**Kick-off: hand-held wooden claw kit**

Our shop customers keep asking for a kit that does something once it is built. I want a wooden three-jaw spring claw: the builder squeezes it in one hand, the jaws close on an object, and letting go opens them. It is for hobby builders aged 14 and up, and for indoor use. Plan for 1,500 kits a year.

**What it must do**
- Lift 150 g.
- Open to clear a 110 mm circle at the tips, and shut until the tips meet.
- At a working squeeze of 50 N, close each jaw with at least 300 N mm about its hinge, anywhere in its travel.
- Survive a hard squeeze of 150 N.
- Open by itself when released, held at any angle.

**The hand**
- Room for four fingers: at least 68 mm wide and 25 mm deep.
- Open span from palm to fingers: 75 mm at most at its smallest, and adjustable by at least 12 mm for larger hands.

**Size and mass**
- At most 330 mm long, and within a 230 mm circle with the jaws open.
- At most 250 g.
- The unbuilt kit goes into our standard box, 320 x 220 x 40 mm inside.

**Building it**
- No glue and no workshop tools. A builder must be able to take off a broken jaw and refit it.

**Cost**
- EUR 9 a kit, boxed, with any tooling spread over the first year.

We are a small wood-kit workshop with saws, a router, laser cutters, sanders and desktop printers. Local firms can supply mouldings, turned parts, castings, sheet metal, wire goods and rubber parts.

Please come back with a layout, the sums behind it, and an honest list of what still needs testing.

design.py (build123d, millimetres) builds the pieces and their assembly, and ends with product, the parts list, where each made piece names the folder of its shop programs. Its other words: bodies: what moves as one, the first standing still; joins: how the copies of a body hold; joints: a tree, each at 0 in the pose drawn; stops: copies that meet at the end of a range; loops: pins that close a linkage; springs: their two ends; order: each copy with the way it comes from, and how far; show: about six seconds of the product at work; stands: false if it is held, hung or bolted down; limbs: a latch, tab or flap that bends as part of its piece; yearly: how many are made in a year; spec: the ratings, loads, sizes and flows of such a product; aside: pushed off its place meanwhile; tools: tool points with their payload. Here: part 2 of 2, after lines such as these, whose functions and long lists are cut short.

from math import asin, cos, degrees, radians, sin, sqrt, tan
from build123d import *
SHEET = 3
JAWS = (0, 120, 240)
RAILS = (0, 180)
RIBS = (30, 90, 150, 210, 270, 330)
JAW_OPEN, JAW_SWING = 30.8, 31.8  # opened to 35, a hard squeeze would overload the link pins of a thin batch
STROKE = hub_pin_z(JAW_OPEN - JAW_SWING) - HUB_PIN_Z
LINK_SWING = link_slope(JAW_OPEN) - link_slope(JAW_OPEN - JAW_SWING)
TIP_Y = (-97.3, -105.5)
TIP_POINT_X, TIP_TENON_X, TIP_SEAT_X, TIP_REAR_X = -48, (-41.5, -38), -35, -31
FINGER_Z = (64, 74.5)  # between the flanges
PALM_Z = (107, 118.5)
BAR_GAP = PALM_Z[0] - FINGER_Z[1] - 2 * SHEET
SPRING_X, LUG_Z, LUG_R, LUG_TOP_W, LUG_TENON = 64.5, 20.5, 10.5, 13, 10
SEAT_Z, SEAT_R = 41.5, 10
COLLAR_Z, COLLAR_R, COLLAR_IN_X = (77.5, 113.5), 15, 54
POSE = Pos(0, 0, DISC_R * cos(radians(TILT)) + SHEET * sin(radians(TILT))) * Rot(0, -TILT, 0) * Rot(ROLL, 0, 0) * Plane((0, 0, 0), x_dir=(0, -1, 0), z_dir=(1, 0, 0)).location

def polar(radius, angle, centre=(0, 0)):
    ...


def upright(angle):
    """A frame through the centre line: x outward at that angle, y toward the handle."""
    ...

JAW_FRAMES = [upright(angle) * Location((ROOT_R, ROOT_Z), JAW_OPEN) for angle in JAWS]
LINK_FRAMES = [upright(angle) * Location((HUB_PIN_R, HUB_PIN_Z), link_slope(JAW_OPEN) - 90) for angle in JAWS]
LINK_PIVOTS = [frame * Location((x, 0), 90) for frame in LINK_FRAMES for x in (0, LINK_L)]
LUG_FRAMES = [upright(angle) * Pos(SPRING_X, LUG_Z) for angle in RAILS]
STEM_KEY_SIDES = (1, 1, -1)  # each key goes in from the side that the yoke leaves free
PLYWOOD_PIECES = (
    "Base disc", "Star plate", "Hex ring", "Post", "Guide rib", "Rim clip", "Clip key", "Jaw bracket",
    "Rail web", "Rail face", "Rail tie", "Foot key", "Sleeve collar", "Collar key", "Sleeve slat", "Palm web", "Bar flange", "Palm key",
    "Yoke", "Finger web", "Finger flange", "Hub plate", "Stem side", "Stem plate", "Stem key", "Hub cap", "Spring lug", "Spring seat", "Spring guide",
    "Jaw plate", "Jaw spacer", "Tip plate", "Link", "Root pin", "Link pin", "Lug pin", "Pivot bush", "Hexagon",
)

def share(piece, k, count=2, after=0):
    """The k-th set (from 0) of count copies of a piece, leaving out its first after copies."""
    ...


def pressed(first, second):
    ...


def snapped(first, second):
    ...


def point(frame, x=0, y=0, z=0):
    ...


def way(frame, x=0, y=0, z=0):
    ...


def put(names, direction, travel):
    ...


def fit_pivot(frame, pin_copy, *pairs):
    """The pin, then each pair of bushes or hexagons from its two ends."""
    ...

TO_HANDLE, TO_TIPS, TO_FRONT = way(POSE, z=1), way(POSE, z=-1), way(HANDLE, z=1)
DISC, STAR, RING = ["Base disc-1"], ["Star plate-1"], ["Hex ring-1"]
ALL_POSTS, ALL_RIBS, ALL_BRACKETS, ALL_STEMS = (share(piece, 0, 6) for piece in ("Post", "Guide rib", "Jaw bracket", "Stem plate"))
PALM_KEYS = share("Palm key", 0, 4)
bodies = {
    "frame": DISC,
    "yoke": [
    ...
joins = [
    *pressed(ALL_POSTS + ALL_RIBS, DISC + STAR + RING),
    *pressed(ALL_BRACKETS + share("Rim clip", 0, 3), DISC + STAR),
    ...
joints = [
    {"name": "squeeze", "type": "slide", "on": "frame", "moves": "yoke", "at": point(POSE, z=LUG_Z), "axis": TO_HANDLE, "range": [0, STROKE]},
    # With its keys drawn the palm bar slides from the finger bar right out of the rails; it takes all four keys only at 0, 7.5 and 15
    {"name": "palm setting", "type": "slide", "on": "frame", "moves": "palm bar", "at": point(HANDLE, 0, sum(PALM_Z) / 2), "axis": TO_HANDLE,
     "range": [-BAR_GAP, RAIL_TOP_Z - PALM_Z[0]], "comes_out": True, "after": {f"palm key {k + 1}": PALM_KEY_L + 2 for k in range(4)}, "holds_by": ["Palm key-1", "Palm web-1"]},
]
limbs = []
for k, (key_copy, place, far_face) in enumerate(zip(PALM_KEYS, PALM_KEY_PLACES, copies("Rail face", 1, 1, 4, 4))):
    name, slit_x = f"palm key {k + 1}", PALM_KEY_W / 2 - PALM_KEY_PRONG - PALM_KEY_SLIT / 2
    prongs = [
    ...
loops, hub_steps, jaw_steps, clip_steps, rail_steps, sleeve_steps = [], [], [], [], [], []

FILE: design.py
# Each jaw with its link, three pivots and rim clip
for k, (angle, jaw_frame) in enumerate(zip(JAWS, JAW_FRAMES)):
    jaw_body, link_body, side = f"jaw {k + 1}", f"link {k + 1}", upright(angle)
    plates, spacers, tips, root, link_copy = share("Jaw plate", k), share("Jaw spacer", k, 4), share("Tip plate", k), share("Root pin", k, 1), share("Link", k, 1)
    pins, root_hexagons, hub_hexagons, knee_hexagons = share("Link pin", k), share("Hexagon", k), share("Hexagon", 2 * k, 2, 6), share("Hexagon", 2 * k + 1, 2, 6)
    root_bushes, hub_bushes, knee_bushes = share("Pivot bush", k), share("Pivot bush", 2 * k, 2, 6), share("Pivot bush", 2 * k + 1, 2, 6)
    hub_pivot, knee_pivot = LINK_PIVOTS[2 * k : 2 * k + 2]
    bodies[jaw_body] = plates + spacers + tips + root + root_bushes + root_hexagons
    bodies[link_body] = link_copy + pins + hub_bushes + knee_bushes + hub_hexagons + knee_hexagons
    joins += pressed(plates, spacers + tips + root) + pressed(root, root_bushes + root_hexagons) + pressed(link_copy, pins)
    joins += pressed(pins[:1], hub_bushes + hub_hexagons) + pressed(pins[1:], knee_bushes + knee_hexagons)
    far_stem, near_stem = share("Stem plate", k)[:: STEM_KEY_SIDES[k]]
    joins += pressed(share("Stem key", k, 1), [near_stem]) + snapped(share("Stem key", k, 1), [far_stem])
    joints += [
        {"name": jaw_body, "type": "hinge", "on": "frame", "moves": jaw_body, "at": point(jaw_frame), "axis": way(side, z=-1), "range": [0, JAW_SWING]},
        {"name": link_body, "type": "hinge", "on": "yoke", "moves": link_body, "at": point(hub_pivot), "axis": way(side, z=-1), "range": [0, LINK_SWING]},
    ]
    loops.append({"between": [link_body, jaw_body], "at": point(knee_pivot), "axis": way(side, z=-1)})
    clip_steps += [put(share("Rim clip", k, 1), way(side, x=1), 15), put(share("Clip key", k, 1), TO_TIPS, 25)]
    hub_steps += [put(link_copy, way(LINK_FRAMES[k], x=1), 25), *fit_pivot(hub_pivot, pins[0], hub_bushes, hub_hexagons)]
    jaw_steps += [
        {"group": jaw_body, "steps": [
            {"put": plates[:1]}, put(spacers, way(side, z=1), 6), put(plates[1:], way(side, z=1), 6),
            put(tips[:1], way(jaw_frame, y=1), 10), put(tips[1:], way(jaw_frame, y=-1), 10),
        ]},
        {"put": ["@" + jaw_body], "path": [way(jaw_frame, y=-10), way(side, *polar(60, -15))]},
        *fit_pivot(jaw_frame, root[0], root_bushes, root_hexagons), *fit_pivot(knee_pivot, pins[1], knee_bushes, knee_hexagons),
    ]

# Each rail with its sleeve and spring
for k, angle in enumerate(RAILS):
    side, sleeve = upright(angle), f"sleeve {k + 1}"
    rail_web, faces, rail_tie, collars, slats = share("Rail web", k, 1), share("Rail face", k), share("Rail tie", k, 1), share("Sleeve collar", k), share("Sleeve slat", k, 3)
    lugs, spring_seat, spring_guide, eye_pin, lug_hexagons = share("Spring lug", k), share("Spring seat", k, 1), share("Spring guide", k, 1), share("Lug pin", k, 1), share("Hexagon", k, 2, 18)
    joins += pressed(rail_web + faces, DISC) + pressed(faces, rail_web + rail_tie) + snapped(share("Foot key", k), rail_web) + pressed(collars, slats)
    lower_keys, upper_keys = share("Collar key", 2 * k), share("Collar key", 2 * k + 1)
    joins += pressed(collars[:1], lower_keys) + pressed(collars[1:], upper_keys) + snapped([lower_keys[0], upper_keys[1]], faces[:1]) + snapped([lower_keys[1], upper_keys[0]], faces[1:])
    joins += pressed(lugs, spring_seat + spring_guide + eye_pin) + pressed(eye_pin, lug_hexagons)
    rail_steps += [put(rail_web, way(side, x=1), 30), put(faces[:1], way(side, z=-1), 25), put(rail_tie, way(side, z=1), 25), put(faces[1:], way(side, z=1), 25)]
    sleeve_steps += [
        put(share("Foot key", k), way(side, x=1), 30),
        {"group": sleeve, "steps": [
            {"put": spring_guide}, put(lugs, TO_TIPS, 20), put(spring_seat, TO_HANDLE, 55), put(share("Spring", k, 1), TO_HANDLE, 50),
            put(collars[:1], TO_HANDLE, 12), *[put([name], TO_HANDLE, 12) for name in slats], put(collars[1:], TO_HANDLE, 6),
        ]},
        put(["@" + sleeve], way(side, x=1), 35),
        {"put": lower_keys, "path": [way(POSE, z=-10), way(side, x=35)]}, put(upper_keys, TO_HANDLE, 45),
        *fit_pivot(LUG_FRAMES[k], eye_pin[0], lug_hexagons),
    ]

product = {
    "name": "Three-jaw spring claw",
    "yearly": 1500,  # a small workshop's run of kits
    "pieces": {
        **{name: {"folder": name.lower().replace(" ", "_"), "material": "plywood", "finish": "plywood"} for name in PLYWOOD_PIECES},
        "Spring": {"folder": "spring", "material": "stainless steel 304", "finish": "stainless steel"},  # bright wire
    },
    "bodies": bodies,
    "joins": joins,
    "joints": joints,
    "loops": loops,
    "limbs": limbs,
    "stops": [
        {"joint": "squeeze", "at": 0, "between": ["Yoke-1", "Rail web-1"]},
        {"joint": "squeeze", "at": STROKE, "between": ["Tip plate-2", "Tip plate-4"]},
        {"joint": "palm setting", "at": -BAR_GAP, "between": ["Bar flange-1", "Bar flange-3"]},
    ],
    "springs": [
        {"copy": f"Spring-{k + 1}", "from": ["yoke", point(upright(a), SPRING_X, SEAT_Z + SHEET)], "to": ["frame", point(upright(a), SPRING_X, COLLAR_Z[0])]}
        for k, a in enumerate(RAILS)
    ],
    "order": [
        {"put": STAR}, put(ALL_POSTS, TO_HANDLE, 20), put(ALL_BRACKETS, TO_TIPS, 20), put(RING, TO_TIPS, 15), put(DISC, TO_HANDLE, 6),
        *[{"put": [name], "path": [way(upright(a), x=-12), way(POSE, z=45)]} for name, a in zip(ALL_RIBS, RIBS)],
        *clip_steps,
        {"group": "handle", "steps": [
            {"put": ["Yoke-1"]}, put(["Hub plate-1"], TO_FRONT, 35), put(share("Stem side", 0), TO_TIPS, 30), put(["Finger flange-1"], TO_HANDLE, 20),
            # The finger flange waits further down the legs while the web goes in sideways, and is then pushed up onto its tenons
            {**put(["Finger web-1"], TO_FRONT, 15), "aside": {"Finger flange-1": way(POSE, z=-SHEET - 1)}},
            put(["Bar flange-3"], TO_HANDLE, 6), *rail_steps,
        ]},
        put(["@handle"], TO_HANDLE, 45),
        {"group": "hub", "steps": [{"put": ["Hub plate-2"]}, *[put([name], TO_TIPS, 55) for name in ALL_STEMS], put(["Hub cap-1"], TO_TIPS, 6), *hub_steps]},
        put(["@hub"], TO_TIPS, 60),
        *[put(share("Stem key", k, 1), way(upright(a), z=s), 30) for k, (a, s) in enumerate(zip(JAWS, STEM_KEY_SIDES))],
        *sleeve_steps,
        {"group": "palm bar", "steps": [{"put": ["Palm web-1"]}, put(["Bar flange-1"], TO_TIPS, 6), put(["Bar flange-2"], TO_HANDLE, 6)]},
        put(["@palm bar"], TO_HANDLE, 55), put(PALM_KEYS, TO_FRONT, 30),
        *jaw_steps,
    ],
    "show": [
        {"move": {"squeeze": STROKE}, "seconds": 1.5},
        {"move": {"squeeze": 0}, "seconds": 1.2},
        {"move": {"squeeze": STROKE / 2}, "seconds": 1},
        {"move": {"squeeze": STROKE}, "seconds": 1},
        {"move": {"squeeze": 0}, "seconds": 1.3},
    ],
    "tools": [{"on": "Tip plate-1", "at": point(JAW_FRAMES[0], TIP_POINT_X, TIP_Y[0]), "payload_kg": 0.15}],  # shared by the three tips
    "stands": False,  # it is held in the hand, and is put down on its three open tips
    "spec": {
        "grams": 200,
        "work": [{"drive": "squeeze", "by": "hand", "out": "jaw 1", "travel": JAW_SWING, "newtons": 300}],
        "loads": [
            {"on": "Finger flange-1", "newtons": 150, "way": TO_HANDLE, "at": point(POSE, z=FINGER_Z[0] - SHEET)},
            {"on": "Bar flange-2", "newtons": 150, "way": TO_TIPS, "at": point(POSE, z=PALM_Z[1] + SHEET)},
        ],
    },
}
